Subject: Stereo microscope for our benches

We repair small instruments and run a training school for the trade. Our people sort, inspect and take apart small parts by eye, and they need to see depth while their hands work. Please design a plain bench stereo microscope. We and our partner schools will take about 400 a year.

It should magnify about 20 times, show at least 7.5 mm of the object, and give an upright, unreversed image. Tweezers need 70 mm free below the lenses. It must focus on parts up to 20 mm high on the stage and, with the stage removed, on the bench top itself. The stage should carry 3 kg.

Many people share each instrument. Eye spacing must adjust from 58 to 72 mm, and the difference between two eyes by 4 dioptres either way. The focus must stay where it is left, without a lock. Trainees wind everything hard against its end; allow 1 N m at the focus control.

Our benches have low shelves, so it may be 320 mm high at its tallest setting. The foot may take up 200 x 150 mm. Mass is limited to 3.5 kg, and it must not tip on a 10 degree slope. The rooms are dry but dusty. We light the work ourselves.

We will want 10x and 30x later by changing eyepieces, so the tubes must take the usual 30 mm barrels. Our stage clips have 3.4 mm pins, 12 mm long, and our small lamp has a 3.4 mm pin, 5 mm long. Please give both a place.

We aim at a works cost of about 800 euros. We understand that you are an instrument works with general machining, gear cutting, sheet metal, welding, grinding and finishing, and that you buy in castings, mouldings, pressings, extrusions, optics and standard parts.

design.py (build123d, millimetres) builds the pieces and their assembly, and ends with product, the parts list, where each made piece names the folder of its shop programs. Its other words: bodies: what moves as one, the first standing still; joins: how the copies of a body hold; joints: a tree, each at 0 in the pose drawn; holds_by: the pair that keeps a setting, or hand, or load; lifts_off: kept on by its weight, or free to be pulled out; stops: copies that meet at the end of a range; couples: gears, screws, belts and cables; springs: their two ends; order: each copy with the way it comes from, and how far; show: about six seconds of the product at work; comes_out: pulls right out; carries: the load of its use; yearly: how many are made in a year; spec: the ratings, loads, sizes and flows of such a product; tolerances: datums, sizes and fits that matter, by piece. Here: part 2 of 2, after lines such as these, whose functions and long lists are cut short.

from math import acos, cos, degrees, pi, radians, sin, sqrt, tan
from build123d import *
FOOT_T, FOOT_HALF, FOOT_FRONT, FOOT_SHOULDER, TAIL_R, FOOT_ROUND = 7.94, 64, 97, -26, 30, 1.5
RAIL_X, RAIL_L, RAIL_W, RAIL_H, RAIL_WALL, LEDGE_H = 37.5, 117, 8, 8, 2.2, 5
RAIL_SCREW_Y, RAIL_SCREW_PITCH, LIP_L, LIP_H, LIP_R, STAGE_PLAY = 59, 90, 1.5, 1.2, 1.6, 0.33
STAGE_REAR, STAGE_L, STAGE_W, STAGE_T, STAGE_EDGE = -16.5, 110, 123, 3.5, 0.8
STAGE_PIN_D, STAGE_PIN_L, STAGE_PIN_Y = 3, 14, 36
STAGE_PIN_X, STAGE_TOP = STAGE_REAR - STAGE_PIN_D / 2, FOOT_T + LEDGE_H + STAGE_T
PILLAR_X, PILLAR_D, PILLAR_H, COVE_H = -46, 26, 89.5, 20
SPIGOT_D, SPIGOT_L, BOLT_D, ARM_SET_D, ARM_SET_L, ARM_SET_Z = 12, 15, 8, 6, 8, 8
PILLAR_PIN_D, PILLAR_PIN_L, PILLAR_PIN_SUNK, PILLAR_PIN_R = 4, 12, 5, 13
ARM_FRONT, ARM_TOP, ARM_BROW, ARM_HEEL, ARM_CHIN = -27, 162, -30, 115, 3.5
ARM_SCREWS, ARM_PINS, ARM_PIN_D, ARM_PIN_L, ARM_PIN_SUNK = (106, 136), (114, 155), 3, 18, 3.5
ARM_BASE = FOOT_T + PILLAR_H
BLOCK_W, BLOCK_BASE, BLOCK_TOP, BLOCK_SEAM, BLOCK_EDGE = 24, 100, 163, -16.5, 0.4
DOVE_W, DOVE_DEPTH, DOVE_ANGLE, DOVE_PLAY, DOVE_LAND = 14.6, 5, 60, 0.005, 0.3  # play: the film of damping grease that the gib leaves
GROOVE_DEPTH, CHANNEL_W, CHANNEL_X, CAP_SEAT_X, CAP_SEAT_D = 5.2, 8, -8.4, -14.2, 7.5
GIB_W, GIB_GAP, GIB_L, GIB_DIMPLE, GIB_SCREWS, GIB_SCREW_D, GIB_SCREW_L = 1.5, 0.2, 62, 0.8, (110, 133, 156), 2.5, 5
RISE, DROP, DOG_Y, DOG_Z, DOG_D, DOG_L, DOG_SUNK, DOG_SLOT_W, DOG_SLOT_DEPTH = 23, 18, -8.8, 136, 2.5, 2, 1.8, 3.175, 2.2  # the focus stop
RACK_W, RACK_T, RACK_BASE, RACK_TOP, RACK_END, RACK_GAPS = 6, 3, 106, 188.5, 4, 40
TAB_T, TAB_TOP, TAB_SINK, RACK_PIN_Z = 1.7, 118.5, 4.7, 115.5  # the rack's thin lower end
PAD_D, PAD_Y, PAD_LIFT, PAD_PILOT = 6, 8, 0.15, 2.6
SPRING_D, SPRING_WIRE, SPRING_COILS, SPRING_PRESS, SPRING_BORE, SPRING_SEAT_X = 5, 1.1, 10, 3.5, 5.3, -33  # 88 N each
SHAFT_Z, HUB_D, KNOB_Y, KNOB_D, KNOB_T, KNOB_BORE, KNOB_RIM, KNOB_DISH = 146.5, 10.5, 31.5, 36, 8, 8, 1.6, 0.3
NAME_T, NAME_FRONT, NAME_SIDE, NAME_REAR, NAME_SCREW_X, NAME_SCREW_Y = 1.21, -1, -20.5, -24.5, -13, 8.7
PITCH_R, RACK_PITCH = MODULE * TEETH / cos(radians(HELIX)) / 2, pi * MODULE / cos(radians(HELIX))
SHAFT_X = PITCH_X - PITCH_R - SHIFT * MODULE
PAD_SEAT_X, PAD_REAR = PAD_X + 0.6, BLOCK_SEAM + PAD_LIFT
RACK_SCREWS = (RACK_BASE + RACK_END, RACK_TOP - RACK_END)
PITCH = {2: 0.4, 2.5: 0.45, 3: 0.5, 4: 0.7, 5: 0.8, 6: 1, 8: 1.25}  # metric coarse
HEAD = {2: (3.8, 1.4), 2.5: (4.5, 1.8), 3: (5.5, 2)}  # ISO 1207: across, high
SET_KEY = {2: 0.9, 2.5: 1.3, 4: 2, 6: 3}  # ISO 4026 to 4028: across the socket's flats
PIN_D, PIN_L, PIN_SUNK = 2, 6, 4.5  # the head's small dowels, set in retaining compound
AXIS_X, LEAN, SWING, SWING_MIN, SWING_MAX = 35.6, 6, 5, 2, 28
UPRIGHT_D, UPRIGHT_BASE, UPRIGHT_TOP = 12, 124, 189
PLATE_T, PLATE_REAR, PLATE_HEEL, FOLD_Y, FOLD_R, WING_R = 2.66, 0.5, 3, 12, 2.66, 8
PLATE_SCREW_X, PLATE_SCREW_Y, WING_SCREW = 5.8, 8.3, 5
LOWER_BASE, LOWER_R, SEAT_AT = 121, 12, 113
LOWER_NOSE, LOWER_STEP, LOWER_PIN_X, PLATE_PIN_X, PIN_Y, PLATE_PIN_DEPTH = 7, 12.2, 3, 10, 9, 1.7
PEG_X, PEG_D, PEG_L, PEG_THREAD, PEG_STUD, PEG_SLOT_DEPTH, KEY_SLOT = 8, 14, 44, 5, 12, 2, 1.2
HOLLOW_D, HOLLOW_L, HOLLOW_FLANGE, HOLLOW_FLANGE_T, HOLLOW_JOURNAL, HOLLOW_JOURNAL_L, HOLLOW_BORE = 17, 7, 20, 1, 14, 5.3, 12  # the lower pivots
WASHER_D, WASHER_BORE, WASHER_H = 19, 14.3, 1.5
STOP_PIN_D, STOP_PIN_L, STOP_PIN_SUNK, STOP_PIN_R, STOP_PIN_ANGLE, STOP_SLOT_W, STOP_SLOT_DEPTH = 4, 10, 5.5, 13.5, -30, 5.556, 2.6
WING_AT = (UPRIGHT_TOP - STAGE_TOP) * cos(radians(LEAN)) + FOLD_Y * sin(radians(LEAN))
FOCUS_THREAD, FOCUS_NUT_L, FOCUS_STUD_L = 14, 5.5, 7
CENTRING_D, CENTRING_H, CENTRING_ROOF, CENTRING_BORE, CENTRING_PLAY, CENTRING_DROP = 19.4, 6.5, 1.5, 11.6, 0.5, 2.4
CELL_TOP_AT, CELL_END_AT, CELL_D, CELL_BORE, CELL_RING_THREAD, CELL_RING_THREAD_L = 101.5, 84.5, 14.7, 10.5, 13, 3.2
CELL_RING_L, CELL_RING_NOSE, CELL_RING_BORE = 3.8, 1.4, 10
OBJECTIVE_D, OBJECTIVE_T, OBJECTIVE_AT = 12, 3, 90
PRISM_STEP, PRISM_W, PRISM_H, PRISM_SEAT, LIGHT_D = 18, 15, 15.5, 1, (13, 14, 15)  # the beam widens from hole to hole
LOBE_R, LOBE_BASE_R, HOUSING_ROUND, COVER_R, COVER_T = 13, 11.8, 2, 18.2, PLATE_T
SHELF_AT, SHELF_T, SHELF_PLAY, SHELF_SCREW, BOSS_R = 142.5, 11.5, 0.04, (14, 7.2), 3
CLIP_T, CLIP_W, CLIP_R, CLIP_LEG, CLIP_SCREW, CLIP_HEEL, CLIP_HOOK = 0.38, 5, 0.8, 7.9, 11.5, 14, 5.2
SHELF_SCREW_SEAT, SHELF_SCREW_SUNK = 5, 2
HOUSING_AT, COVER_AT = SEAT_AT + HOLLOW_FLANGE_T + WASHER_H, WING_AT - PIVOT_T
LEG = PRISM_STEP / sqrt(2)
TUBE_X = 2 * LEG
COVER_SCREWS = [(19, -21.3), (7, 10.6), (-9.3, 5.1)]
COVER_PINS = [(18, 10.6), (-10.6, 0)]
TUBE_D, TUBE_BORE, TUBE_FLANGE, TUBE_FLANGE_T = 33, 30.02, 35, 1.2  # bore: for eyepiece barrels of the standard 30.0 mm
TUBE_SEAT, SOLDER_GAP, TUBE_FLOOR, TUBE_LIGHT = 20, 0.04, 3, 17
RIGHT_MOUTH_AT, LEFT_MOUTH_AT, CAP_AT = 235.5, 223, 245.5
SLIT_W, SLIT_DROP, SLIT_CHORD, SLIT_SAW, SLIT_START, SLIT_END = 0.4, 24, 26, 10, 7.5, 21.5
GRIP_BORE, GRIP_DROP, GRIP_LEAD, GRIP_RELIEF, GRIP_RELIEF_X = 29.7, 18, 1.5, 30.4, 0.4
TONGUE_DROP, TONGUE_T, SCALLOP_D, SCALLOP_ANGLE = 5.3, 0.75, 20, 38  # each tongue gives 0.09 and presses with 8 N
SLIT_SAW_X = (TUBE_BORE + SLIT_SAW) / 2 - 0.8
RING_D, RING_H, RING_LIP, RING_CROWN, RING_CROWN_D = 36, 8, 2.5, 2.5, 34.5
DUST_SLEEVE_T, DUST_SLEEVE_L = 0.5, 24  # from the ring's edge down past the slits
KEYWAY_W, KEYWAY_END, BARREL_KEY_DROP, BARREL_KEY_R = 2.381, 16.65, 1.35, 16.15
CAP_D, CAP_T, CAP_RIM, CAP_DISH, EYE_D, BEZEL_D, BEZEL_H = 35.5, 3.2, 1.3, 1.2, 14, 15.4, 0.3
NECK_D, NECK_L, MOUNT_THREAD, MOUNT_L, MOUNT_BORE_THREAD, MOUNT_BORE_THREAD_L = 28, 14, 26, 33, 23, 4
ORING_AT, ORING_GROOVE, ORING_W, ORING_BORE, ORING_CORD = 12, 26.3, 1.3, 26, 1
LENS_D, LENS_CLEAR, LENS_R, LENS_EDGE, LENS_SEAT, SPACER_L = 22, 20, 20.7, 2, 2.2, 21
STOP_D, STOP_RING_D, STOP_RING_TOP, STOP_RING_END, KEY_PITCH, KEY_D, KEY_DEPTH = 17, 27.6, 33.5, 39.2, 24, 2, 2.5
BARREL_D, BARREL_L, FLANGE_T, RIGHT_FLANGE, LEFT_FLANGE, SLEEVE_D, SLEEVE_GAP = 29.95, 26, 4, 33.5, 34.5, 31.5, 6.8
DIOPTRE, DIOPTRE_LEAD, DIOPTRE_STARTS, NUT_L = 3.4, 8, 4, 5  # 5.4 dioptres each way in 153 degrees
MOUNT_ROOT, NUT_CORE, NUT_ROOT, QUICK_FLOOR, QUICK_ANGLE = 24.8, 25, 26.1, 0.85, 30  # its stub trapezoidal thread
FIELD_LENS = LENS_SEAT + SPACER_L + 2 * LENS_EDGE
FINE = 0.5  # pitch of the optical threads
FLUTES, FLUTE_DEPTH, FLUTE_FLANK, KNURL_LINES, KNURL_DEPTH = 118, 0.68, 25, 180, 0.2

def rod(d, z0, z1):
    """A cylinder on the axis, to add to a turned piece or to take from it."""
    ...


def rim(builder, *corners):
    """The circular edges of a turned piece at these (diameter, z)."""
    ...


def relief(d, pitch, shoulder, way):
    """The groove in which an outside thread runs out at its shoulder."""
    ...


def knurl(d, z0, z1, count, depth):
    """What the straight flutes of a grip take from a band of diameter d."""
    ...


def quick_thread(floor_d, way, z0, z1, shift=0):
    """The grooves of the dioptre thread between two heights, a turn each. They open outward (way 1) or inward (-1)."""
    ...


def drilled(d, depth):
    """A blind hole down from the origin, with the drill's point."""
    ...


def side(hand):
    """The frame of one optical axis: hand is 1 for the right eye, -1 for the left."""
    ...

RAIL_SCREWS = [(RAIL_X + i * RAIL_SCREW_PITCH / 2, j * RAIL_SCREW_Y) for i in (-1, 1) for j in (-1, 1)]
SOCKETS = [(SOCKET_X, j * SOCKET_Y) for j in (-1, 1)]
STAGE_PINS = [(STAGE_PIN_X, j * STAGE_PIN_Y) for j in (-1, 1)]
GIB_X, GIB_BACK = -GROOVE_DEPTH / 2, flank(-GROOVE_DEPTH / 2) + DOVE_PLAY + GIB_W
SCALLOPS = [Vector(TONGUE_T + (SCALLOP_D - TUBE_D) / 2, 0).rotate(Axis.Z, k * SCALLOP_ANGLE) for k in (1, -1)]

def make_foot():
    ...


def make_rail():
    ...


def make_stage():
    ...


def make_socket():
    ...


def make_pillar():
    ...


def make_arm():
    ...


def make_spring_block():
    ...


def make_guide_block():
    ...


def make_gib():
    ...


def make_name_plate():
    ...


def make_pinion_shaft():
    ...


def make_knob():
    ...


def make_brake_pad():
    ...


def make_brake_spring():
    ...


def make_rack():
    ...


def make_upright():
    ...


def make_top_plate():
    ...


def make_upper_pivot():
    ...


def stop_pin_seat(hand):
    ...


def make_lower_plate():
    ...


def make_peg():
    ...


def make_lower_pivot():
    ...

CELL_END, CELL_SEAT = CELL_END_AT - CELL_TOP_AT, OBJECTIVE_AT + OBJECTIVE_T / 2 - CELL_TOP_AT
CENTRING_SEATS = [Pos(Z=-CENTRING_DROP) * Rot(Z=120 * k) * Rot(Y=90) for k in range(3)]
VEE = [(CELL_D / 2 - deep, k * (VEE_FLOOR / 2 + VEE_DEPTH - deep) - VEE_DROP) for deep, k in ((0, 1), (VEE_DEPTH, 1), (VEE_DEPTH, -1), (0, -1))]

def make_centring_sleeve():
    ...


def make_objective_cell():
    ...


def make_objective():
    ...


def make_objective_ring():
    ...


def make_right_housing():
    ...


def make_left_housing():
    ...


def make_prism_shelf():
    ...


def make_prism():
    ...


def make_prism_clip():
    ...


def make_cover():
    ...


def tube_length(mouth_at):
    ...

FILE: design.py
def tube_blank(mouth_at):
    with BuildPart() as tube:  # its spigot centres it in the cover, to which it is soft-soldered before painting
        top = tube_length(mouth_at)
        add([rod(TUBE_SEAT - SOLDER_GAP, -COVER_T, 0), rod(TUBE_FLANGE, 0, TUBE_FLANGE_T), rod(TUBE_D, 0, top)])
        Hole(TUBE_LIGHT / 2)
        lead_in = Solid.make_cone(TUBE_BORE / 2, GRIP_BORE / 2, GRIP_LEAD, Plane((0, 0, top - GRIP_DROP), z_dir=(0, 0, -1)))
        add([rod(GRIP_BORE, TUBE_FLOOR, top), rod(TUBE_BORE, top - GRIP_DROP, top), lead_in, rod(GRIP_RELIEF, TUBE_FLOOR, top - SLIT_DROP)], mode=Mode.SUBTRACT)
        add(relief(TUBE_D, FINE, top - RING_H + RING_LIP, 1), mode=Mode.SUBTRACT)
        fillet(rim(tube, (TUBE_D, TUBE_FLANGE_T)), 0.8)
        chamfer(rim(tube, (TUBE_BORE, top), (TUBE_D, top), (TUBE_SEAT - SOLDER_GAP, -COVER_T)), 0.3)
    return tube.part

def slit_tube(mouth_at):
    """The slits free two tongues that press on the eyepiece. They are drawn free, and the barrel springs them outward."""
    with BuildPart() as tube:
        add(tube_blank(mouth_at))
        top = tube_length(mouth_at)
        with Locations((GRIP_RELIEF_X, 0, top - GRIP_DROP)):  # leaves the tight bore on the tongues alone
            add(rod(GRIP_RELIEF, 0, GRIP_DROP - SLIT_DROP), mode=Mode.SUBTRACT)
        with Locations(*SCALLOPS):  # thin the tongues into springs
            add(rod(SCALLOP_D, top - SLIT_DROP, top - TONGUE_DROP), mode=Mode.SUBTRACT)
        with Locations(*[(-sqrt(TUBE_D**2 - SLIT_CHORD**2) / 2, 0, top - drop) for drop in (SLIT_DROP, TONGUE_DROP)]):  # the upper one, under the ring's edge
            Box(TUBE_D, TUBE_D, SLIT_W, align=(Align.MAX, Align.CENTER, Align.CENTER), mode=Mode.SUBTRACT)
        with BuildSketch(Plane.XZ):
            SlotCenterPoint((-SLIT_SAW_X, top - (SLIT_START + SLIT_END) / 2), (-SLIT_SAW_X, top - SLIT_START), SLIT_SAW)
        extrude(amount=SLIT_W / 2, both=True, mode=Mode.SUBTRACT)
    return tube.part


def make_right_tube():
    return slit_tube(RIGHT_MOUTH_AT)


def make_left_tube():
    return slit_tube(LEFT_MOUTH_AT)


def ring_blank():
    with BuildPart() as ring:
        add([rod(RING_D, -RING_H, -RING_CROWN), rod(RING_CROWN_D, -RING_CROWN, 0)])
        Hole(TUBE_BORE / 2 + 0.2)
        add([rod(TUBE_D, -RING_H, -RING_LIP), rod(TUBE_D + 0.1, -RING_LIP - 0.9, -RING_LIP)], mode=Mode.SUBTRACT)
        fillet(rim(ring, (RING_CROWN_D, 0)), 0.8)
    return ring.part


def make_tube_ring():
    with BuildPart() as ring:
        add(ring_blank())
        add(knurl(RING_D, -RING_H, -RING_CROWN, FLUTES, FLUTE_DEPTH), mode=Mode.SUBTRACT)
        with BuildSketch(), Locations((KEYWAY_END / 2, 0)):  # for the key of a focusing eyepiece
            SlotOverall(KEYWAY_END, KEYWAY_W)
        extrude(amount=-RING_LIP, mode=Mode.SUBTRACT)
    return ring.part


def make_dust_sleeve():
    with BuildPart() as sleeve:  # rubber, drawn as stretched over the tube; it keeps dust out of the slits
        add(rod(TUBE_D + 2 * DUST_SLEEVE_T, -DUST_SLEEVE_L, 0))
        Hole(TUBE_D / 2)
    return sleeve.part


def barrel_blank(mouth, top, flange_d, play):
    """An eyepiece's body, with its flange on the tube ring at z = mouth. The lens mount has play to screw in."""
    with BuildPart() as body:
        end, floor, nut, roof = mouth - BARREL_L, -NECK_L - play, -NECK_L - DIOPTRE, DIOPTRE - STOP_RING_TOP
        add([rod(BARREL_D, end, mouth), rod(flange_d, mouth, mouth + FLANGE_T), rod(SLEEVE_D, mouth, top)])
        add([rod(NECK_D + 0.1, floor, top), rod(MOUNT_THREAD + 0.2, nut, top), rod(NUT_CORE, roof, floor),
             rod(MOUNT_THREAD + 0.2, roof, nut - NUT_L), rod(NECK_D, end, roof)], mode=Mode.SUBTRACT)
        chamfer(rim(body, (BARREL_D, end), (flange_d, mouth + FLANGE_T), (NECK_D + 0.1, top)), 0.4)
        add(knurl(flange_d, mouth + 0.3, mouth + FLANGE_T - 0.5, KNURL_LINES, KNURL_DEPTH), mode=Mode.SUBTRACT)
    return body.part


def barrel(*sizes):
    with BuildPart() as body:
        add(barrel_blank(*sizes))
        for groove in quick_thread(NUT_ROOT, -1, -NECK_L - DIOPTRE - NUT_L, -NECK_L - DIOPTRE, 0.5):
            add(groove, mode=Mode.SUBTRACT)
    return body.part


RIGHT_BARREL = (RIGHT_MOUTH_AT - CAP_AT, RIGHT_MOUTH_AT - CAP_AT + FLANGE_T, RIGHT_FLANGE, 0)
LEFT_BARREL = (LEFT_MOUTH_AT - CAP_AT, -SLEEVE_GAP, LEFT_FLANGE, DIOPTRE)
BARREL_KEY_SEAT = Pos(Z=LEFT_MOUTH_AT - CAP_AT - BARREL_KEY_DROP) * Rot(Y=90)


def make_right_barrel():
    return barrel(*RIGHT_BARREL)


def make_left_barrel():
    with BuildPart() as body:
        add(barrel(*LEFT_BARREL))
        with Locations(BARREL_KEY_SEAT):  # M2, for the key that keeps it from turning with the cap
            add(rod(2, 0, BARREL_D), mode=Mode.SUBTRACT)
    return body.part


def lens_mount_blank():
    with BuildPart() as mount:
        add([rod(CAP_D, -CAP_T, 0), rod(NECK_D, -NECK_L, 0), rod(MOUNT_THREAD, -MOUNT_L, 0)])
        add([rod(CAP_D - 2 * CAP_RIM, -CAP_DISH, 0), rod(BEZEL_D, -CAP_DISH - BEZEL_H, 0)], mode=Mode.SUBTRACT)
        Hole(EYE_D / 2)
        chamfer(rim(mount, (CAP_D, 0), (CAP_D, -CAP_T)), 0.4)
        chamfer(rim(mount, (MOUNT_THREAD, -MOUNT_L)), 0.4)
        groove = (-ORING_AT - ORING_W / 2, -ORING_AT + ORING_W / 2)
        add([relief(MOUNT_THREAD, 1, -NECK_L, -1), rod(CAP_D, *groove) - rod(ORING_GROOVE, *groove), rod(LENS_D + 0.05, -MOUNT_L, -LENS_SEAT),
             rod(MOUNT_BORE_THREAD, -MOUNT_L, MOUNT_BORE_THREAD_L - MOUNT_L), rod(MOUNT_BORE_THREAD - FINE, -MOUNT_L, MOUNT_BORE_THREAD_L + 1.2 - MOUNT_L)], mode=Mode.SUBTRACT)
        add(knurl(CAP_D, 0.4 - CAP_T, -0.4, KNURL_LINES, KNURL_DEPTH), mode=Mode.SUBTRACT)
    return mount.part


def make_lens_mount():
    with BuildPart() as mount:
        add(lens_mount_blank())
        split(bisect_by=Plane.XY.offset(-NECK_L - 1), keep=Keep.BOTTOM)
        for groove in quick_thread(MOUNT_ROOT, 1, -MOUNT_L, -NECK_L - 2):
            add(groove, mode=Mode.SUBTRACT)
        add(lens_mount_blank() & rod(2 * CAP_D, -NECK_L - 1, 0))
    return mount.part


def make_eyepiece_lens():
    with BuildPart() as lens:  # two of them make a Ramsden eyepiece of 25 mm; the curve ends in a flat rim
        with BuildSketch(Plane.XZ):
            with BuildLine():
                crown = LENS_EDGE + LENS_R - sqrt(LENS_R**2 - LENS_CLEAR**2 / 4)
                Polyline((0, crown), (0, 0), (LENS_D / 2, 0), (LENS_D / 2, LENS_EDGE), (LENS_CLEAR / 2, LENS_EDGE))
                TangentArc((0, crown), (LENS_CLEAR / 2, LENS_EDGE), tangent=(1, 0))
            make_face()
        revolve(axis=Axis.Z)
    return lens.part


def make_lens_spacer():
    with BuildPart() as spacer:
        add(rod(LENS_D - 0.05, 0, SPACER_L))
        Hole(LENS_CLEAR / 2)
    return spacer.part


def field_stop_blank():
    with BuildPart() as stop:
        add([rod(LENS_D - 0.1, -STOP_RING_TOP, -FIELD_LENS), rod(MOUNT_BORE_THREAD, -STOP_RING_TOP, 3.2 - MOUNT_L), rod(STOP_RING_D, -STOP_RING_END, -STOP_RING_TOP)])
        Hole(STOP_D / 2)
        add([rod(LENS_CLEAR, 0.8 - STOP_RING_END, 0), relief(MOUNT_BORE_THREAD, FINE, -STOP_RING_TOP, 1)], mode=Mode.SUBTRACT)
    return stop.part


def make_field_stop():
    with BuildPart() as stop:  # clamps the lenses, and ends the dioptre travel outward
        add(field_stop_blank())
        with Locations(Pos(Z=-STOP_RING_END) * Rot(X=180)), PolarLocations(KEY_PITCH / 2, 2):
            add(drilled(KEY_D, KEY_DEPTH), mode=Mode.SUBTRACT)  # for a pin spanner
    return stop.part


def make_slotted_screw(d, length):
    head, high = HEAD[d]
    with BuildPart() as screw:
        add([rod(d, -length, 0), rod(head, 0, high)])
        fillet(rim(screw, (head, high)), high / 3)
        with Locations((0, 0, high)):
            Box(head, d / 4, high, mode=Mode.SUBTRACT)
    return screw.part


def make_socket_screw(d, length, head, high, key, sunk):
    with BuildPart() as screw:
        add(rod(d, -length, 0))
        add(Solid.make_cone(d / 2, head / 2, high, Plane.XY.offset(-high)) if sunk else rod(head, 0, high))
        with BuildSketch(Plane.XY.offset(0 if sunk else high)):
            RegularPolygon(key / 2, 6, major_radius=False)
        extrude(amount=-0.55 * high, mode=Mode.SUBTRACT)
    return screw.part


def make_set_screw(d, length, point):
    with BuildPart() as screw:  # a cone point ends in a flat of d / 4
        tip, high = {"cone": (d / 4, 3 * d / 8), "flat": (0.76 * d, 0.12 * d), "dog": (DOG_D, DOG_L)}[point]
        add([rod(d, high - length, 0), rod(tip, -length, 0) if point == "dog" else Solid.make_cone(tip / 2, d / 2, high, Plane.XY.offset(-length))])
        with BuildSketch():
            RegularPolygon(SET_KEY[d] / 2, 6, major_radius=False)
        extrude(amount=-d / 2, mode=Mode.SUBTRACT)
    return screw.part


def make_dowel(d, length):
    with BuildPart() as pin:
        add(rod(d, 0, length))
        chamfer(pin.edges().filter_by(GeomType.CIRCLE), d / 10)
    return pin.part

def make_wave_washer():
    with BuildPart() as washer:
        add(rod(WASHER_D, 0, WASHER_H))
        Hole(WASHER_BORE / 2)
    return washer.part


def make_o_ring():
    with BuildPart() as ring:  # stretched onto its groove, it holds the dioptre setting
        Torus((ORING_GROOVE + ORING_CORD) / 2, ORING_CORD / 2)
    return ring.part


if __name__ == "__main__":
    HANDS, OVER = (1, -1), Rot(X=180)
    axes = [side(hand) for hand in HANDS]
    swung = [side(hand) * Rot(Z=-hand * SWING) for hand in HANDS]
    eyes = [place * Pos(TUBE_X, 0, CAP_AT) for place in swung]
    pivots = [side(hand) * Pos(Z=WING_AT) * Rot(Z=90 - 90 * hand) for hand in HANDS]
    shelves = [place * Pos(Z=SHELF_AT) for place in swung]

    seats = [shelf * place for shelf, hand in zip(shelves, HANDS) for place in (
        Pos(LEG / 2, -hand * LEG / 2, SHELF_T / 2) * Rot(Z=45 * hand - 90),
        Pos(1.5 * LEG, -hand * LEG / 2, -SHELF_T / 2) * Rot(Z=90 - 45 * hand) * Rot(Y=180))]
    cells = [side(hand) * Pos(Z=CELL_TOP_AT) * Rot(Z=-90 * hand) for hand in HANDS]
    centring_tip = VEE[1][0] - VEE[1][1] - CENTRING_DROP + 0.25
    shaft = Pos(SHAFT_X, 0, SHAFT_Z) * Rot(X=90)
    rail, socket, knob, pad, spring = make_rail(), make_socket(), make_knob(), make_brake_pad(), make_brake_spring()
    pivot, cell, objective, cell_ring = make_upper_pivot(), make_objective_cell(), make_objective(), make_objective_ring()
    shelf, prism, clip, cover, ring = make_prism_shelf(), make_prism(), make_prism_clip(), make_cover(), make_tube_ring()
    hollow, sleeve, pin, centring_screw = make_lower_pivot(), make_centring_sleeve(), make_dowel(PIN_D, PIN_L), make_set_screw(2, 3, "cone")
    mount, lens, spacer, stop = make_lens_mount(), make_eyepiece_lens(), make_lens_spacer(), make_field_stop()
    m2x5, m2x6, m25x6, m25x8 = (make_slotted_screw(*size) for size in ((2, 5), (2, 6), (2.5, 6), (2.5, 8)))
    assembly = Compound(children=[
        Location() * make_foot(),  # Foot-1
        *[Pos(RAIL_X, -hand * FOOT_HALF, FOOT_T) * Rot(Z=90 - 90 * hand) * rail for hand in HANDS],  # Rail
        *[Pos(*place, 0.2) * OVER * make_socket_screw(3, 12, 6.72, 1.86, 2, True) for place in RAIL_SCREWS],  # Rail screw
        Pos(STAGE_REAR + STAGE_L / 2, 0, FOOT_T + LEDGE_H) * make_stage(),  # Stage-1
        *[Pos(*place, 0.3) * make_dowel(STAGE_PIN_D, STAGE_PIN_L) for place in STAGE_PINS],  # Stage pin
        *[Pos(*place, FOOT_T) * socket for place in SOCKETS],  # Clip socket
        Pos(PILLAR_X, 0, FOOT_T) * make_pillar(),  # Pillar-1
        Pos(PILLAR_X, 0, 0.2) * OVER * make_socket_screw(BOLT_D, 25, 17.92, 4.96, 5, True),  # Pillar bolt-1
        Pos(PILLAR_X - PILLAR_PIN_R, 0, FOOT_T + PILLAR_PIN_SUNK - PILLAR_PIN_L) * make_dowel(PILLAR_PIN_D, PILLAR_PIN_L),  # Pillar pin-1
        Location() * make_arm(),  # Arm-1
        Pos(PILLAR_X, SPIGOT_D / 2 - 3 * ARM_SET_D / 8 + ARM_SET_L, ARM_BASE + ARM_SET_Z) * Rot(X=-90) * make_set_screw(ARM_SET_D, ARM_SET_L, "cone"),  # Arm screw-1
        *[Pos(ARM_FRONT - ARM_PIN_SUNK, 0, z) * Rot(Y=90) * make_dowel(ARM_PIN_D, ARM_PIN_L) for z in ARM_PINS],  # Block pin
        Location() * make_spring_block(),  # Spring block-1
        Location() * make_guide_block(),  # Guide block-1
        *[Pos(CAP_SEAT_X, 0, z) * Rot(Y=90) * make_socket_screw(4, 20, 7, 4, 3, False) for z in ARM_SCREWS],  # Block screw
        Location() * make_gib(),  # Gib-1
        *[Pos(GIB_X, GIB_BACK - GIB_DIMPLE + GIB_SCREW_D / 8 + GIB_SCREW_L, z) * Rot(X=-90) * make_set_screw(GIB_SCREW_D, GIB_SCREW_L, "cone") for z in GIB_SCREWS],  # Gib screw
        Pos(Z=BLOCK_TOP) * make_name_plate(),  # Name plate-1
        *[Pos(NAME_SCREW_X, hand * NAME_SCREW_Y, BLOCK_TOP + NAME_T) * Rot(Z=50) * m2x5 for hand in HANDS],  # Name plate screw
        shaft * make_pinion_shaft(),  # Pinion shaft-1
        *[shaft * Rot(X=90 - 90 * hand) * Pos(Z=KNOB_Y) * knob for hand in HANDS],  # Knob
        *[Pos(PAD_REAR, hand * PAD_Y, SHAFT_Z) * Rot(Y=90) * pad for hand in HANDS],  # Brake pad
        *[Pos(SPRING_SEAT_X, hand * PAD_Y, SHAFT_Z) * Rot(Y=90) * spring for hand in HANDS],  # Brake spring
        Location() * make_upright(),  # Upright-1
        Location() * make_rack(),  # Rack-1
        Pos(-DOVE_DEPTH - RACK_T, 0, RACK_SCREWS[1]) * Rot(Y=-90) * m2x6,  # Rack screw-1
        Pos(0.11 - DOVE_DEPTH - TAB_T, 0, RACK_SCREWS[0]) * Rot(Y=-90) * make_socket_screw(2, 6, 4.48, 1.24, 1.3, True),  # Rack end screw-1
        Pos(0.1 - DOVE_DEPTH - TAB_T, 0, RACK_PIN_Z) * Rot(Y=90) * pin,  # Rack pin-1
        Pos(12 - DOG_SUNK, DOG_Y, DOG_Z) * Rot(Y=90) * make_set_screw(4, 12, "dog"),  # Focus stop screw-1
        *[Pos(x, hand * PIN_Y, z) * pin for x, z in ((PLATE_PIN_X, UPRIGHT_TOP - PIN_SUNK), (LOWER_PIN_X, UPRIGHT_BASE + PIN_SUNK - PIN_L)) for hand in HANDS],  # Plate pin
        Location() * make_lower_plate(),  # Lower plate-1
        Pos(PEG_X, 0, LOWER_BASE) * make_peg(),  # Peg-1
        Pos(Z=UPRIGHT_TOP) * make_top_plate(),  # Top plate-1
        *[Pos(PLATE_SCREW_X, hand * PLATE_SCREW_Y, UPRIGHT_TOP + PLATE_T) * Rot(Z=5 - 15 * hand) * make_slotted_screw(3, 8) for hand in HANDS],  # Plate screw
        *[place * pivot for place in pivots],  # Upper pivot
        *[place * Pos(k * WING_SCREW, 0, PLATE_T) * Rot(Z=55 - 30 * k) * m25x6 for place in pivots for k in (-1, 1)],  # Pivot screw
        *[stop_pin_seat(hand) * Pos(Z=-STOP_PIN_SUNK) * make_dowel(STOP_PIN_D, STOP_PIN_L) for hand in HANDS],  # Stop pin
        *[place * Pos(Z=HOUSING_AT - WASHER_H) * make_wave_washer() for place in axes],  # Wave washer
        *[place * Pos(Z=SEAT_AT) * hollow for place in axes],  # Lower pivot
        *[place * sleeve for place in cells],  # Centring sleeve
        *[place * seat * Pos(Z=centring_tip + 3) * centring_screw for place in cells for seat in CENTRING_SEATS],  # Centring screw
        *[place * cell for place in cells],  # Objective cell
        *[place * Pos(Z=OBJECTIVE_AT) * objective for place in axes],  # Objective
        *[place * Pos(Z=OBJECTIVE_AT - OBJECTIVE_T / 2) * cell_ring for place in axes],  # Objective ring
        swung[0] * Pos(Z=HOUSING_AT) * make_right_housing(),  # Right housing-1
        swung[1] * Pos(Z=HOUSING_AT) * make_left_housing(),  # Left housing-1
        *[place * Rot(X=90 - 90 * hand) * shelf for place, hand in zip(shelves, HANDS)],  # Prism shelf
        *[place * Pos(SHELF_SCREW[0], hand * SHELF_SCREW[1], HOUSING_AT + SHELF_SCREW_SUNK) * OVER * make_slotted_screw(2.5, 25) for place, hand in zip(swung, HANDS)],  # Shelf screw
        *[place * Pos(Z=-PRISM_SEAT) * prism for place in seats],  # Prism
        *[place * clip for place in seats],  # Prism clip
        *[place * Pos(0, CLIP_SCREW, CLIP_T) * m2x5 for place in seats],  # Clip screw
        *[place * Pos(Z=COVER_AT - COVER_T / 2) * Rot(X=90 - 90 * hand) * cover for place, hand in zip(swung, HANDS)],  # Cover
        *[place * Pos(x, hand * y, COVER_AT) * m25x8 for place, hand in zip(swung, HANDS) for x, y in COVER_SCREWS],  # Cover screw
        *[place * Pos(x, hand * y, COVER_AT - COVER_T - PIN_SUNK) * pin for place, hand in zip(swung, HANDS) for x, y in COVER_PINS],  # Cover pin
        swung[0] * Pos(TUBE_X, 0, COVER_AT) * Rot(Z=60) * make_right_tube(),  # Right tube-1
        swung[1] * Pos(TUBE_X, 0, COVER_AT) * Rot(Z=45) * make_left_tube(),  # Left tube-1
        *[place * Pos(TUBE_X, 0, mouth) * ring for place, mouth in zip(swung, (RIGHT_MOUTH_AT, LEFT_MOUTH_AT))],  # Tube ring
        *[place * Pos(TUBE_X, 0, mouth - RING_H) * make_dust_sleeve() for place, mouth in zip(swung, (RIGHT_MOUTH_AT, LEFT_MOUTH_AT))],  # Dust sleeve
        eyes[0] * make_right_barrel(),  # Right barrel-1
        eyes[1] * make_left_barrel(),  # Left barrel-1
        eyes[1] * BARREL_KEY_SEAT * Pos(Z=BARREL_KEY_R) * make_set_screw(2, 3, "flat"),  # Barrel key-1
        *[place * mount for place in eyes],  # Lens mount
        eyes[1] * Pos(Z=-ORING_AT) * make_o_ring(),  # Drag ring-1
        *[place * seat * lens for place in eyes for seat in (Pos(Z=-LENS_SEAT) * OVER, Pos(Z=-FIELD_LENS))],  # Eyepiece lens
        *[place * Pos(Z=LENS_EDGE - FIELD_LENS) * spacer for place in eyes],  # Lens spacer
        *[place * stop for place in eyes],  # Field stop
    ])


def made(name, material, finish, **more):
    return {name: {"folder": name.lower().replace(" ", "_"), "material": material, "finish": finish, **more}}


def slotted(name, d, length, grade="4.8", material="steel", finish="blackened steel"):
    thread = {"male": True, "d": d, "pitch": PITCH[d], "from": [0, 0, 0], "to": [0, 0, -length]}
    return {name: {"bought": f"slotted cheese head screw ISO 1207 M{d}x{length} {grade}", "material": material, "finish": finish, "threads": [thread]}}


def set_screw(name, d, length, point):
    sold_as = f"{point} point socket set screw ISO {dict(cone=4027, dog=4028)[point]} M{d}x{length} 45H, thread lock"
    return {name: {"bought": sold_as, "material": "steel", "finish": "blackened steel", "threads": [thread(True, d, PITCH[d], 0, (DOG_L if point == "dog" else 3 * d / 8) - length)]}}


def glass(name, sold_as, grams):
    return {name: {"bought": sold_as, "material": "glass", "finish": "clear", "grams": grams}}


def thread(male, d, pitch, z0, z1, x=0, y=0):
    return {"male": male, "d": d, "pitch": pitch, "from": [x, y, z0], "to": [x, y, z1]}


def copies(name, *numbers):
    return [f"{name}-{n}" for n in numbers]


def put(names, way, travel=40, **more):
    return {"put": names, "from": list(way), "travel": travel, **more}


def along(hand, way=1):
    return (0, -way * hand * sin(radians(LEAN)), way * cos(radians(LEAN)))


def eye_point(hand, at):
    return tuple((side(hand) * Rot(Z=-hand * SWING) * Pos(TUBE_X, 0, at)).position)


def way_of(place):
    return tuple(Plane(place).z_dir)


def eyepiece_steps(n, hand, name):
    down = along(hand, -1)
    drag, key = ([put(["Drag ring-1"], down)], [put(["Barrel key-1"], way_of(side(hand) * Rot(Z=SWING) * BARREL_KEY_SEAT))]) if name == "Left" else ([], [])
    return [{"put": [f"Lens mount-{n}"]}, *drag, put([f"Eyepiece lens-{2 * n - 1}"], down), put([f"Lens spacer-{n}"], down),
            put([f"Eyepiece lens-{2 * n}"], down), put([f"{name} barrel-1"], down, lead=DIOPTRE_LEAD, at=eye_point(hand, CAP_AT)),
            put([f"Field stop-{n}"], down), *key]


def housing_steps(n, hand, name):
    up, down = along(hand), along(hand, -1)
    prisms = [{"put": [f"Prism shelf-{n}"]}]
    for k, way in ((2 * n - 1, up), (2 * n, down)):
        prisms += [put([f"{piece}-{k}"], way) for piece in ("Prism", "Prism clip", "Clip screw")]
    return [{"put": [f"{name} housing-1"]}, put(copies("Cover pin", 2 * n - 1, 2 * n), up),
            {"group": f"{name} prisms", "steps": prisms}, put([f"@{name} prisms"], up, 60), put([f"Shelf screw-{n}"], down),
            {"group": f"{name} cover", "steps": [{"put": [f"Cover-{n}"]}, put([f"{name} tube-1"], up)]}, put([f"@{name} cover"], up),
            put(copies("Cover screw", 3 * n - 2, 3 * n - 1, 3 * n), up, 80)]


def optics_steps(n, hand, name):
    up, down = along(hand), along(hand, -1)
    screws = [put([f"Centring screw-{3 * n - 2 + k}"], way_of(side(hand) * Rot(Z=-90 * hand) * seat), 10) for k, seat in enumerate(CENTRING_SEATS)]
    objective = [{"put": [f"Objective cell-{n}"]}, put([f"Objective-{n}"], down), put([f"Objective ring-{n}"], down), put([f"Centring sleeve-{n}"], up), *screws]
    return [{"group": f"{name} objective", "steps": objective}, {"put": [f"@{name} objective"], "path": [[8 * v for v in down], [120, 0, 0]]}, put([f"Wave washer-{n}"], up, 80),
            {"group": f"{name} housing", "steps": housing_steps(n, hand, name)}, put([f"@{name} housing"], up, 140), put([f"Upper pivot-{n}"], up, 90)]


def swinging(n, name):
    pairs = [c for piece in ("Prism", "Prism clip", "Clip screw", "Cover pin") for c in copies(piece, 2 * n - 1, 2 * n)]
    return [f"{name} housing-1", f"{name} tube-1", *pairs, *copies("Cover screw", 3 * n - 2, 3 * n - 1, 3 * n),
            *[f"{piece}-{n}" for piece in ("Prism shelf", "Shelf screw", "Cover", "Tube ring", "Dust sleeve")]]


def lenses(n):
    return [*copies("Eyepiece lens", 2 * n - 1, 2 * n), *[f"{piece}-{n}" for piece in ("Lens mount", "Lens spacer", "Field stop")]]


EYES = [(1, 1, "Right"), (2, -1, "Left")]
MOUTHS = [("Right", RIGHT_MOUTH_AT), ("Left", LEFT_MOUTH_AT)]
BRASS, SHEET, STEEL, ALLOY, BLACK = "brass C360", "brass C260", "free-cutting steel 11SMnPb30", "aluminium 6061-T6", "black paint"
FEED, ABOVE, BELOW, FRONT, REAR = radians(PITCH_R), (0, 0, 1), (0, 0, -1), (1, 0, 0), (-1, 0, 0)
TURNS = 360 * DIOPTRE / DIOPTRE_LEAD

product = {
    "name": "Stereo microscope",
    "yearly": 400,
    "pieces": {
        **made("Foot", "mild steel S235", BLACK),
        **made("Rail", BRASS, "brass"),
        **made("Stage", "phenolic laminate", "#3a1c1a plastic"),
        **made("Clip socket", BRASS, "nickel"),
        **made("Pillar", STEEL, BLACK),
        **made("Arm", "cast iron", BLACK),
        **made("Spring block", ALLOY, BLACK),
        **made("Guide block", BRASS, BLACK),
        **made("Gib", "phosphor bronze", "bronze"),
        **made("Name plate", SHEET, BLACK),
        **made("Pinion shaft", "alloy steel 42CrMo4", "nickel"),
        **made("Knob", ALLOY, "aluminium"),
        **made("Brake pad", "phosphor bronze", "bronze"),
        **made("Brake spring", "spring steel", "steel"),
        **made("Upright", BRASS, BLACK, threads=[thread(False, PEG_THREAD, 0.8, UPRIGHT_BASE, UPRIGHT_BASE + 10, PEG_X)]),
        **made("Rack", BRASS, "nickel"),
        **made("Lower plate", ALLOY, BLACK),
        **made("Peg", BRASS, "nickel", threads=[thread(True, PEG_THREAD, 0.8, 1.6, PEG_STUD)]),
        **made("Top plate", SHEET, BLACK),
        **made("Upper pivot", STEEL, "blackened steel"),
        **made("Lower pivot", BRASS, BLACK, threads=[thread(False, FOCUS_THREAD, FINE, -HOLLOW_L, FOCUS_NUT_L - HOLLOW_L)]),
        **made("Centring sleeve", BRASS, BLACK, threads=[thread(True, FOCUS_THREAD, FINE, CENTRING_ROOF + 0.9, CENTRING_ROOF + FOCUS_STUD_L)]),
        **made("Objective cell", BRASS, BLACK, threads=[thread(False, CELL_RING_THREAD, FINE, CELL_END, CELL_END + CELL_RING_THREAD_L)]),
        **made("Objective ring", BRASS, BLACK, threads=[thread(True, CELL_RING_THREAD, FINE, -CELL_RING_NOSE, -CELL_RING_L)]),
        **made("Right housing", "aluminium A356", "#222224 paint"),
        **made("Left housing", "aluminium A356", "#222224 paint"),
        **made("Prism shelf", ALLOY, "black anodised aluminium"),
        **made("Prism clip", "phosphor bronze", "bronze", flexible=True),
        **made("Cover", SHEET, BLACK),
        **{k: v for name, mouth in MOUTHS for k, v in made(f"{name} tube", BRASS, BLACK, threads=[
            thread(True, TUBE_D, FINE, tube_length(mouth) - RING_H + RING_LIP + 0.9, tube_length(mouth))]).items()},
        **made("Tube ring", BRASS, "nickel", threads=[thread(False, TUBE_D, FINE, -RING_H, -RING_LIP - 0.9)]),
        **made("Right barrel", BRASS, BLACK),
        **made("Left barrel", BRASS, "#38352f paint"),
        **made("Lens mount", BRASS, BLACK, threads=[thread(False, MOUNT_BORE_THREAD, FINE, -MOUNT_L, MOUNT_BORE_THREAD_L - MOUNT_L)]),
        **made("Lens spacer", ALLOY, "black anodised aluminium"),

        **made("Field stop", ALLOY, "black anodised aluminium", threads=[thread(True, MOUNT_BORE_THREAD, FINE, 0.9 - STOP_RING_TOP, 3.2 - MOUNT_L)]),
        **glass("Objective", "cemented achromat, 12 mm, f = 60 mm, in pairs matched to 0.2 %", 1.1),
        **glass("Prism", "Porro prism, crown glass, 33 x 15 mm", 10.5),
        **glass("Eyepiece lens", "plano-convex lens, 22 mm, f = 40 mm", 3),
        **slotted("Name plate screw", 2, 5), **slotted("Clip screw", 2, 5), **slotted("Rack screw", 2, 6, "A2-70", "stainless steel 304", "steel"), **slotted("Plate screw", 3, 8),

        **slotted("Pivot screw", 2.5, 6), **slotted("Cover screw", 2.5, 8), **slotted("Shelf screw", 2.5, 25),
        **set_screw("Arm screw", ARM_SET_D, ARM_SET_L, "cone"), **set_screw("Gib screw", GIB_SCREW_D, GIB_SCREW_L, "cone"),
        **set_screw("Centring screw", 2, 3, "cone"), **set_screw("Focus stop screw", 4, 12, "dog"),
        "Barrel key": {"bought": "ISO4026 M2x3"},
        "Rack end screw": {"bought": "ISO10642 M2x6"},
        "Rail screw": {"bought": "ISO10642 M3x12"},
        "Pillar bolt": {"bought": "ISO10642 M8x25"},
        "Block screw": {"bought": "ISO4762 M4x20"},
        "Stage pin": {"bought": f"ISO2338 {STAGE_PIN_D}x{STAGE_PIN_L}", "finish": "brass"},  # brass-plated steel
        "Stop pin": {"bought": f"ISO2338 {STOP_PIN_D}x{STOP_PIN_L}"},
        "Pillar pin": {"bought": f"ISO2338 {PILLAR_PIN_D}x{PILLAR_PIN_L}"},
        "Block pin": {"bought": f"ISO2338 {ARM_PIN_D}x{ARM_PIN_L}"},
        **{name: {"bought": f"ISO2338 {PIN_D}x{PIN_L}"} for name in ("Rack pin", "Plate pin", "Cover pin")},
        "Wave washer": {"bought": "wave washer for preloading 19 mm ball bearings, 19 x 14.3, free height 3, 55 N at 1.5", "material": "spring steel", "finish": "steel", "grams": 0.2},
        "Drag ring": {"bought": f"ORING {ORING_BORE}x{ORING_CORD}"},  # NBR of 50 Shore A, greased
        "Dust sleeve": {"bought": f"rubber sleeve, bore 31, wall {DUST_SLEEVE_T}, {DUST_SLEEVE_L} long", "material": "rubber", "finish": "rubber", "grams": 1.5},
    },
    "bodies": {
        "stand": ["Foot-1"],
        "knobs": ["Pinion shaft-1", "Knob-1", "Knob-2"],
        "head": ["Upright-1", "Rack-1", "Rack screw-1", "Rack end screw-1", "Rack pin-1", "Focus stop screw-1", "Lower plate-1", "Peg-1", "Top plate-1",
                 *copies("Pivot screw", 1, 2, 3, 4), *copies("Plate pin", 1, 2, 3, 4), *copies("Centring screw", *range(1, 7)), *[c for piece in (
            "Plate screw", "Upper pivot", "Lower pivot", "Stop pin", "Wave washer", "Centring sleeve", "Objective cell", "Objective", "Objective ring") for c in copies(piece, 1, 2)]],
        "stage": ["Stage-1"],
        "right housing": swinging(1, "Right"),
        "left housing": swinging(2, "Left"),
        "right eyepiece": ["Right barrel-1", *lenses(1)],
        "left eyepiece": ["Left barrel-1", "Barrel key-1"],
        "left lenses": ["Drag ring-1", *lenses(2)],
    },
    "joins": [
        ["Pillar pin-1", "Foot-1", "press"], ["Pillar pin-1", "Pillar-1", "press"], ["Rack pin-1", "Upright-1", "glue"],
        ["Lens mount-1", "Right barrel-1", "glue"], ["Barrel key-1", "Left barrel-1", "glue"],  # locking varnish in the fixed eyepiece and on the key
        *[join for n, hand, name in EYES for join in (
            [f"Clip socket-{n}", "Foot-1", "press"], [f"Stage pin-{n}", "Foot-1", "press"], [f"Block pin-{n}", "Arm-1", "glue"], [f"Knob-{n}", "Pinion shaft-1", "press"],
            [f"Stop pin-{n}", "Lower plate-1", "press"], [f"Lower pivot-{n}", "Lower plate-1", "press"], [f"{name} tube-1", f"Cover-{n}", "solder"],
            [f"Centring sleeve-{n}", f"Lower pivot-{n}", "glue"], [f"Tube ring-{n}", f"{name} tube-1", "glue"], [f"Field stop-{n}", f"Lens mount-{n}", "glue"],
            [f"Dust sleeve-{n}", f"{name} tube-1", "glue"])],  # locking varnish in the threads, and elastic cement under the sleeve's lower edge
        *[join for n, hand, name in EYES for k in (2 * n - 1, 2 * n) for join in (
            [f"Plate pin-{k}", "Upright-1", "glue"], [f"Cover pin-{k}", f"{name} housing-1", "glue"], [f"Prism-{k}", f"Prism shelf-{n}", "glue"])],  # retaining compound, and elastic cement in the prisms' seats
    ],
    "joints": [
        {"name": "focus", "type": "hinge", "on": "stand", "moves": "knobs", "at": [SHAFT_X, 0, SHAFT_Z], "axis": [0, -1, 0], "range": [-DROP / FEED, RISE / FEED],
         "holds_by": ["Guide block-1", "Pinion shaft-1"]},  # two sprung pads press the shaft into this bearing, and rub on it as much
        {"name": "lift", "type": "slide", "on": "stand", "moves": "head", "at": [-DOVE_DEPTH / 2, 0, SHAFT_Z], "axis": [0, 0, 1], "range": [-DROP, RISE]},
        *[{"name": f"{name.lower()} swing", "type": "hinge", "on": "head", "moves": f"{name.lower()} housing", "at": (side(hand) * Pos(Z=HOUSING_AT)).position,
           "axis": along(hand, -hand), "range": [SWING_MIN - SWING, SWING_MAX - SWING], "holds_by": [f"Wave washer-{n}", f"{name} housing-1"]}
          for n, hand, name in EYES],  # the washer also makes the cover rub on the upper pivot
        *[{"name": f"{name.lower()} eyepiece", "type": "slide", "on": f"{name.lower()} housing", "moves": f"{name.lower()} eyepiece", "comes_out": True,
           "at": eye_point(hand, LEFT_MOUTH_AT - 5), "axis": along(hand), "range": [0, BARREL_L],
           "holds_by": [f"{name} tube-1", f"{name} barrel-1"]} for n, hand, name in EYES],  # the right one can also be turned against the tongues' drag
        {"name": "stage", "type": "slide", "on": "stand", "moves": "stage", "lifts_off": True, "at": [RAIL_X, 0, STAGE_TOP], "axis": FRONT,
         "range": [0, STAGE_PLAY]},  # it lies by its weight between the pins and the rails' lips, and is lifted out
        {"name": "dioptre", "type": "screw", "on": "left eyepiece", "moves": "left lenses", "at": eye_point(-1, CAP_AT - NECK_L),
         "axis": along(-1), "pitch": DIOPTRE_LEAD, "range": [-TURNS, TURNS], "holds_by": ["Drag ring-1", "Left barrel-1"]},
    ],
    "couples": [{"follows": "lift", "drive": "focus", "ratio": FEED, "between": ["Rack-1", "Pinion shaft-1"]}],
    "stops": [
        *[{"joint": "lift", "at": end, "between": ["Focus stop screw-1", "Guide block-1"]} for end in (-DROP, RISE)],
        *[{"joint": f"{name.lower()} swing", "at": end - SWING, "between": [f"{name} housing-1", f"Stop pin-{n}"]} for n, hand, name in EYES for end in (SWING_MIN, SWING_MAX)],
        *[{"joint": f"{name.lower()} eyepiece", "at": 0, "between": [f"{name} barrel-1", f"Tube ring-{n}"]} for n, hand, name in EYES],
        {"joint": "stage", "at": 0, "between": ["Stage-1", "Stage pin-1"]}, {"joint": "stage", "at": STAGE_PLAY, "between": ["Stage-1", "Rail-1"]},
        {"joint": "dioptre", "at": -TURNS, "between": ["Lens mount-2", "Left barrel-1"]},
        {"joint": "dioptre", "at": TURNS, "between": ["Field stop-2", "Left barrel-1"]},
    ],
    "springs": [{"copy": f"Brake spring-{n}", "from": ["stand", [SPRING_SEAT_X, hand * PAD_Y, SHAFT_Z]], "to": ["stand", [PAD_REAR, hand * PAD_Y, SHAFT_Z]]}
                for n, hand, name in EYES],  # the pads are free to follow the shaft in their bores
    "order": [
        {"put": ["Foot-1"]}, put(copies("Clip socket", 1, 2) + copies("Stage pin", 1, 2), ABOVE), put(copies("Rail", 1, 2), ABOVE), put(copies("Rail screw", 1, 2, 3, 4), BELOW),
        put(["Pillar-1"], ABOVE), put(["Pillar bolt-1"], BELOW), put(["Pillar pin-1"], BELOW),
        {"group": "arm", "steps": [{"put": ["Arm-1"]}, put(copies("Block pin", 1, 2), FRONT)]}, put(["@arm"], ABOVE), put(["Arm screw-1"], (0, 1, 0)),
        put(["Spring block-1"], FRONT), put(copies("Brake spring", 1, 2), FRONT), put(copies("Brake pad", 1, 2), FRONT),
        {"group": "knobs", "steps": [{"put": ["Pinion shaft-1"]}, put(["Knob-1"], (0, -1, 0)), put(["Knob-2"], (0, 1, 0))]}, put(["@knobs"], FRONT),
        put(["Guide block-1"], FRONT), put(copies("Block screw", 1, 2), FRONT),
        put(["Gib-1"], ABOVE, 70), put(copies("Gib screw", 1, 2, 3), (0, 1, 0), 10), put(["Name plate-1"], ABOVE), put(copies("Name plate screw", 1, 2), ABOVE),
        {"group": "slide", "steps": [{"put": ["Upright-1"]}, put(copies("Plate pin", 1, 2), ABOVE), put(copies("Plate pin", 3, 4), BELOW),
                                     put(["Rack-1"], REAR), put(["Rack screw-1", "Rack end screw-1"], REAR), put(["Rack pin-1"], REAR)]},
        put(["@slide"], ABOVE, 70), put(["Focus stop screw-1"], FRONT),  # the knobs wind the slide in
        {"group": "carrier", "steps": [{"put": ["Lower plate-1"]}, *[put([f"Stop pin-{n}", f"Lower pivot-{n}"], along(hand)) for n, hand, name in EYES]]},
        {"put": ["@carrier"], "path": [[0, 0, -14], [120, 0, 0]]}, {"put": ["Peg-1"], "path": [[0, 0, -20], [120, 0, 0]]},
        *[step for eye in EYES for step in optics_steps(*eye)],
        {"put": ["Top plate-1"], "path": [[0, 0, 6], [-100, 0, 0]]}, put(copies("Plate screw", 1, 2), ABOVE),
        *[step for n, hand, name in EYES for step in (
            put(copies("Pivot screw", 2 * n - 1, 2 * n), along(hand), 80), put([f"Dust sleeve-{n}"], along(hand)), put([f"Tube ring-{n}"], along(hand)),
            {"group": f"{name} eyepiece", "steps": eyepiece_steps(n, hand, name)}, put([f"@{name} eyepiece"], along(hand), 60))],
        {"put": ["Stage-1"], "path": [[0, 0, 5], [130, 0, 0]]},
    ],
    "show": [
        {"move": {"right swing": 18, "left swing": 18}, "seconds": 1},
        {"move": {"right swing": 8, "left swing": 8}, "seconds": 0.7},
        {"move": {"focus": 380}, "seconds": 1.3},
        {"move": {"focus": -250}, "seconds": 1.6},
        {"move": {"focus": 0}, "seconds": 0.8},
        {"move": {"dioptre": 140}, "seconds": 0.8},
    ],
    "tolerances": {
        "together": [["Foot", "Pillar"], ["Arm", "Spring block"], ["Spring block", "Guide block"], ["Arm", "Guide block"], ["Rack", "Upright"]],
        **{f"{name} tube": {"features": [{"at": [TUBE_BORE / 2, 0, tube_length(mouth) - 3], "size": "H7"}]} for name, mouth in MOUTHS},
        **{f"{name} barrel": {"features": [{"at": [BARREL_D / 2, 0, mouth - CAP_AT - 10], "size": "js7"}]} for name, mouth in MOUTHS},
    },
    "carries": [{"on": ["Stage-1"], "newtons": 30}],
    "spec": {"work": [{"drive": "focus", "by": "finger", "out": "lift", "travel": 40}],
             "loads": [{"joint": "focus", "newton_metres": 1}, {"joint": "right swing", "newtons": 50}, {"joint": "left swing", "newtons": 50}]},
}
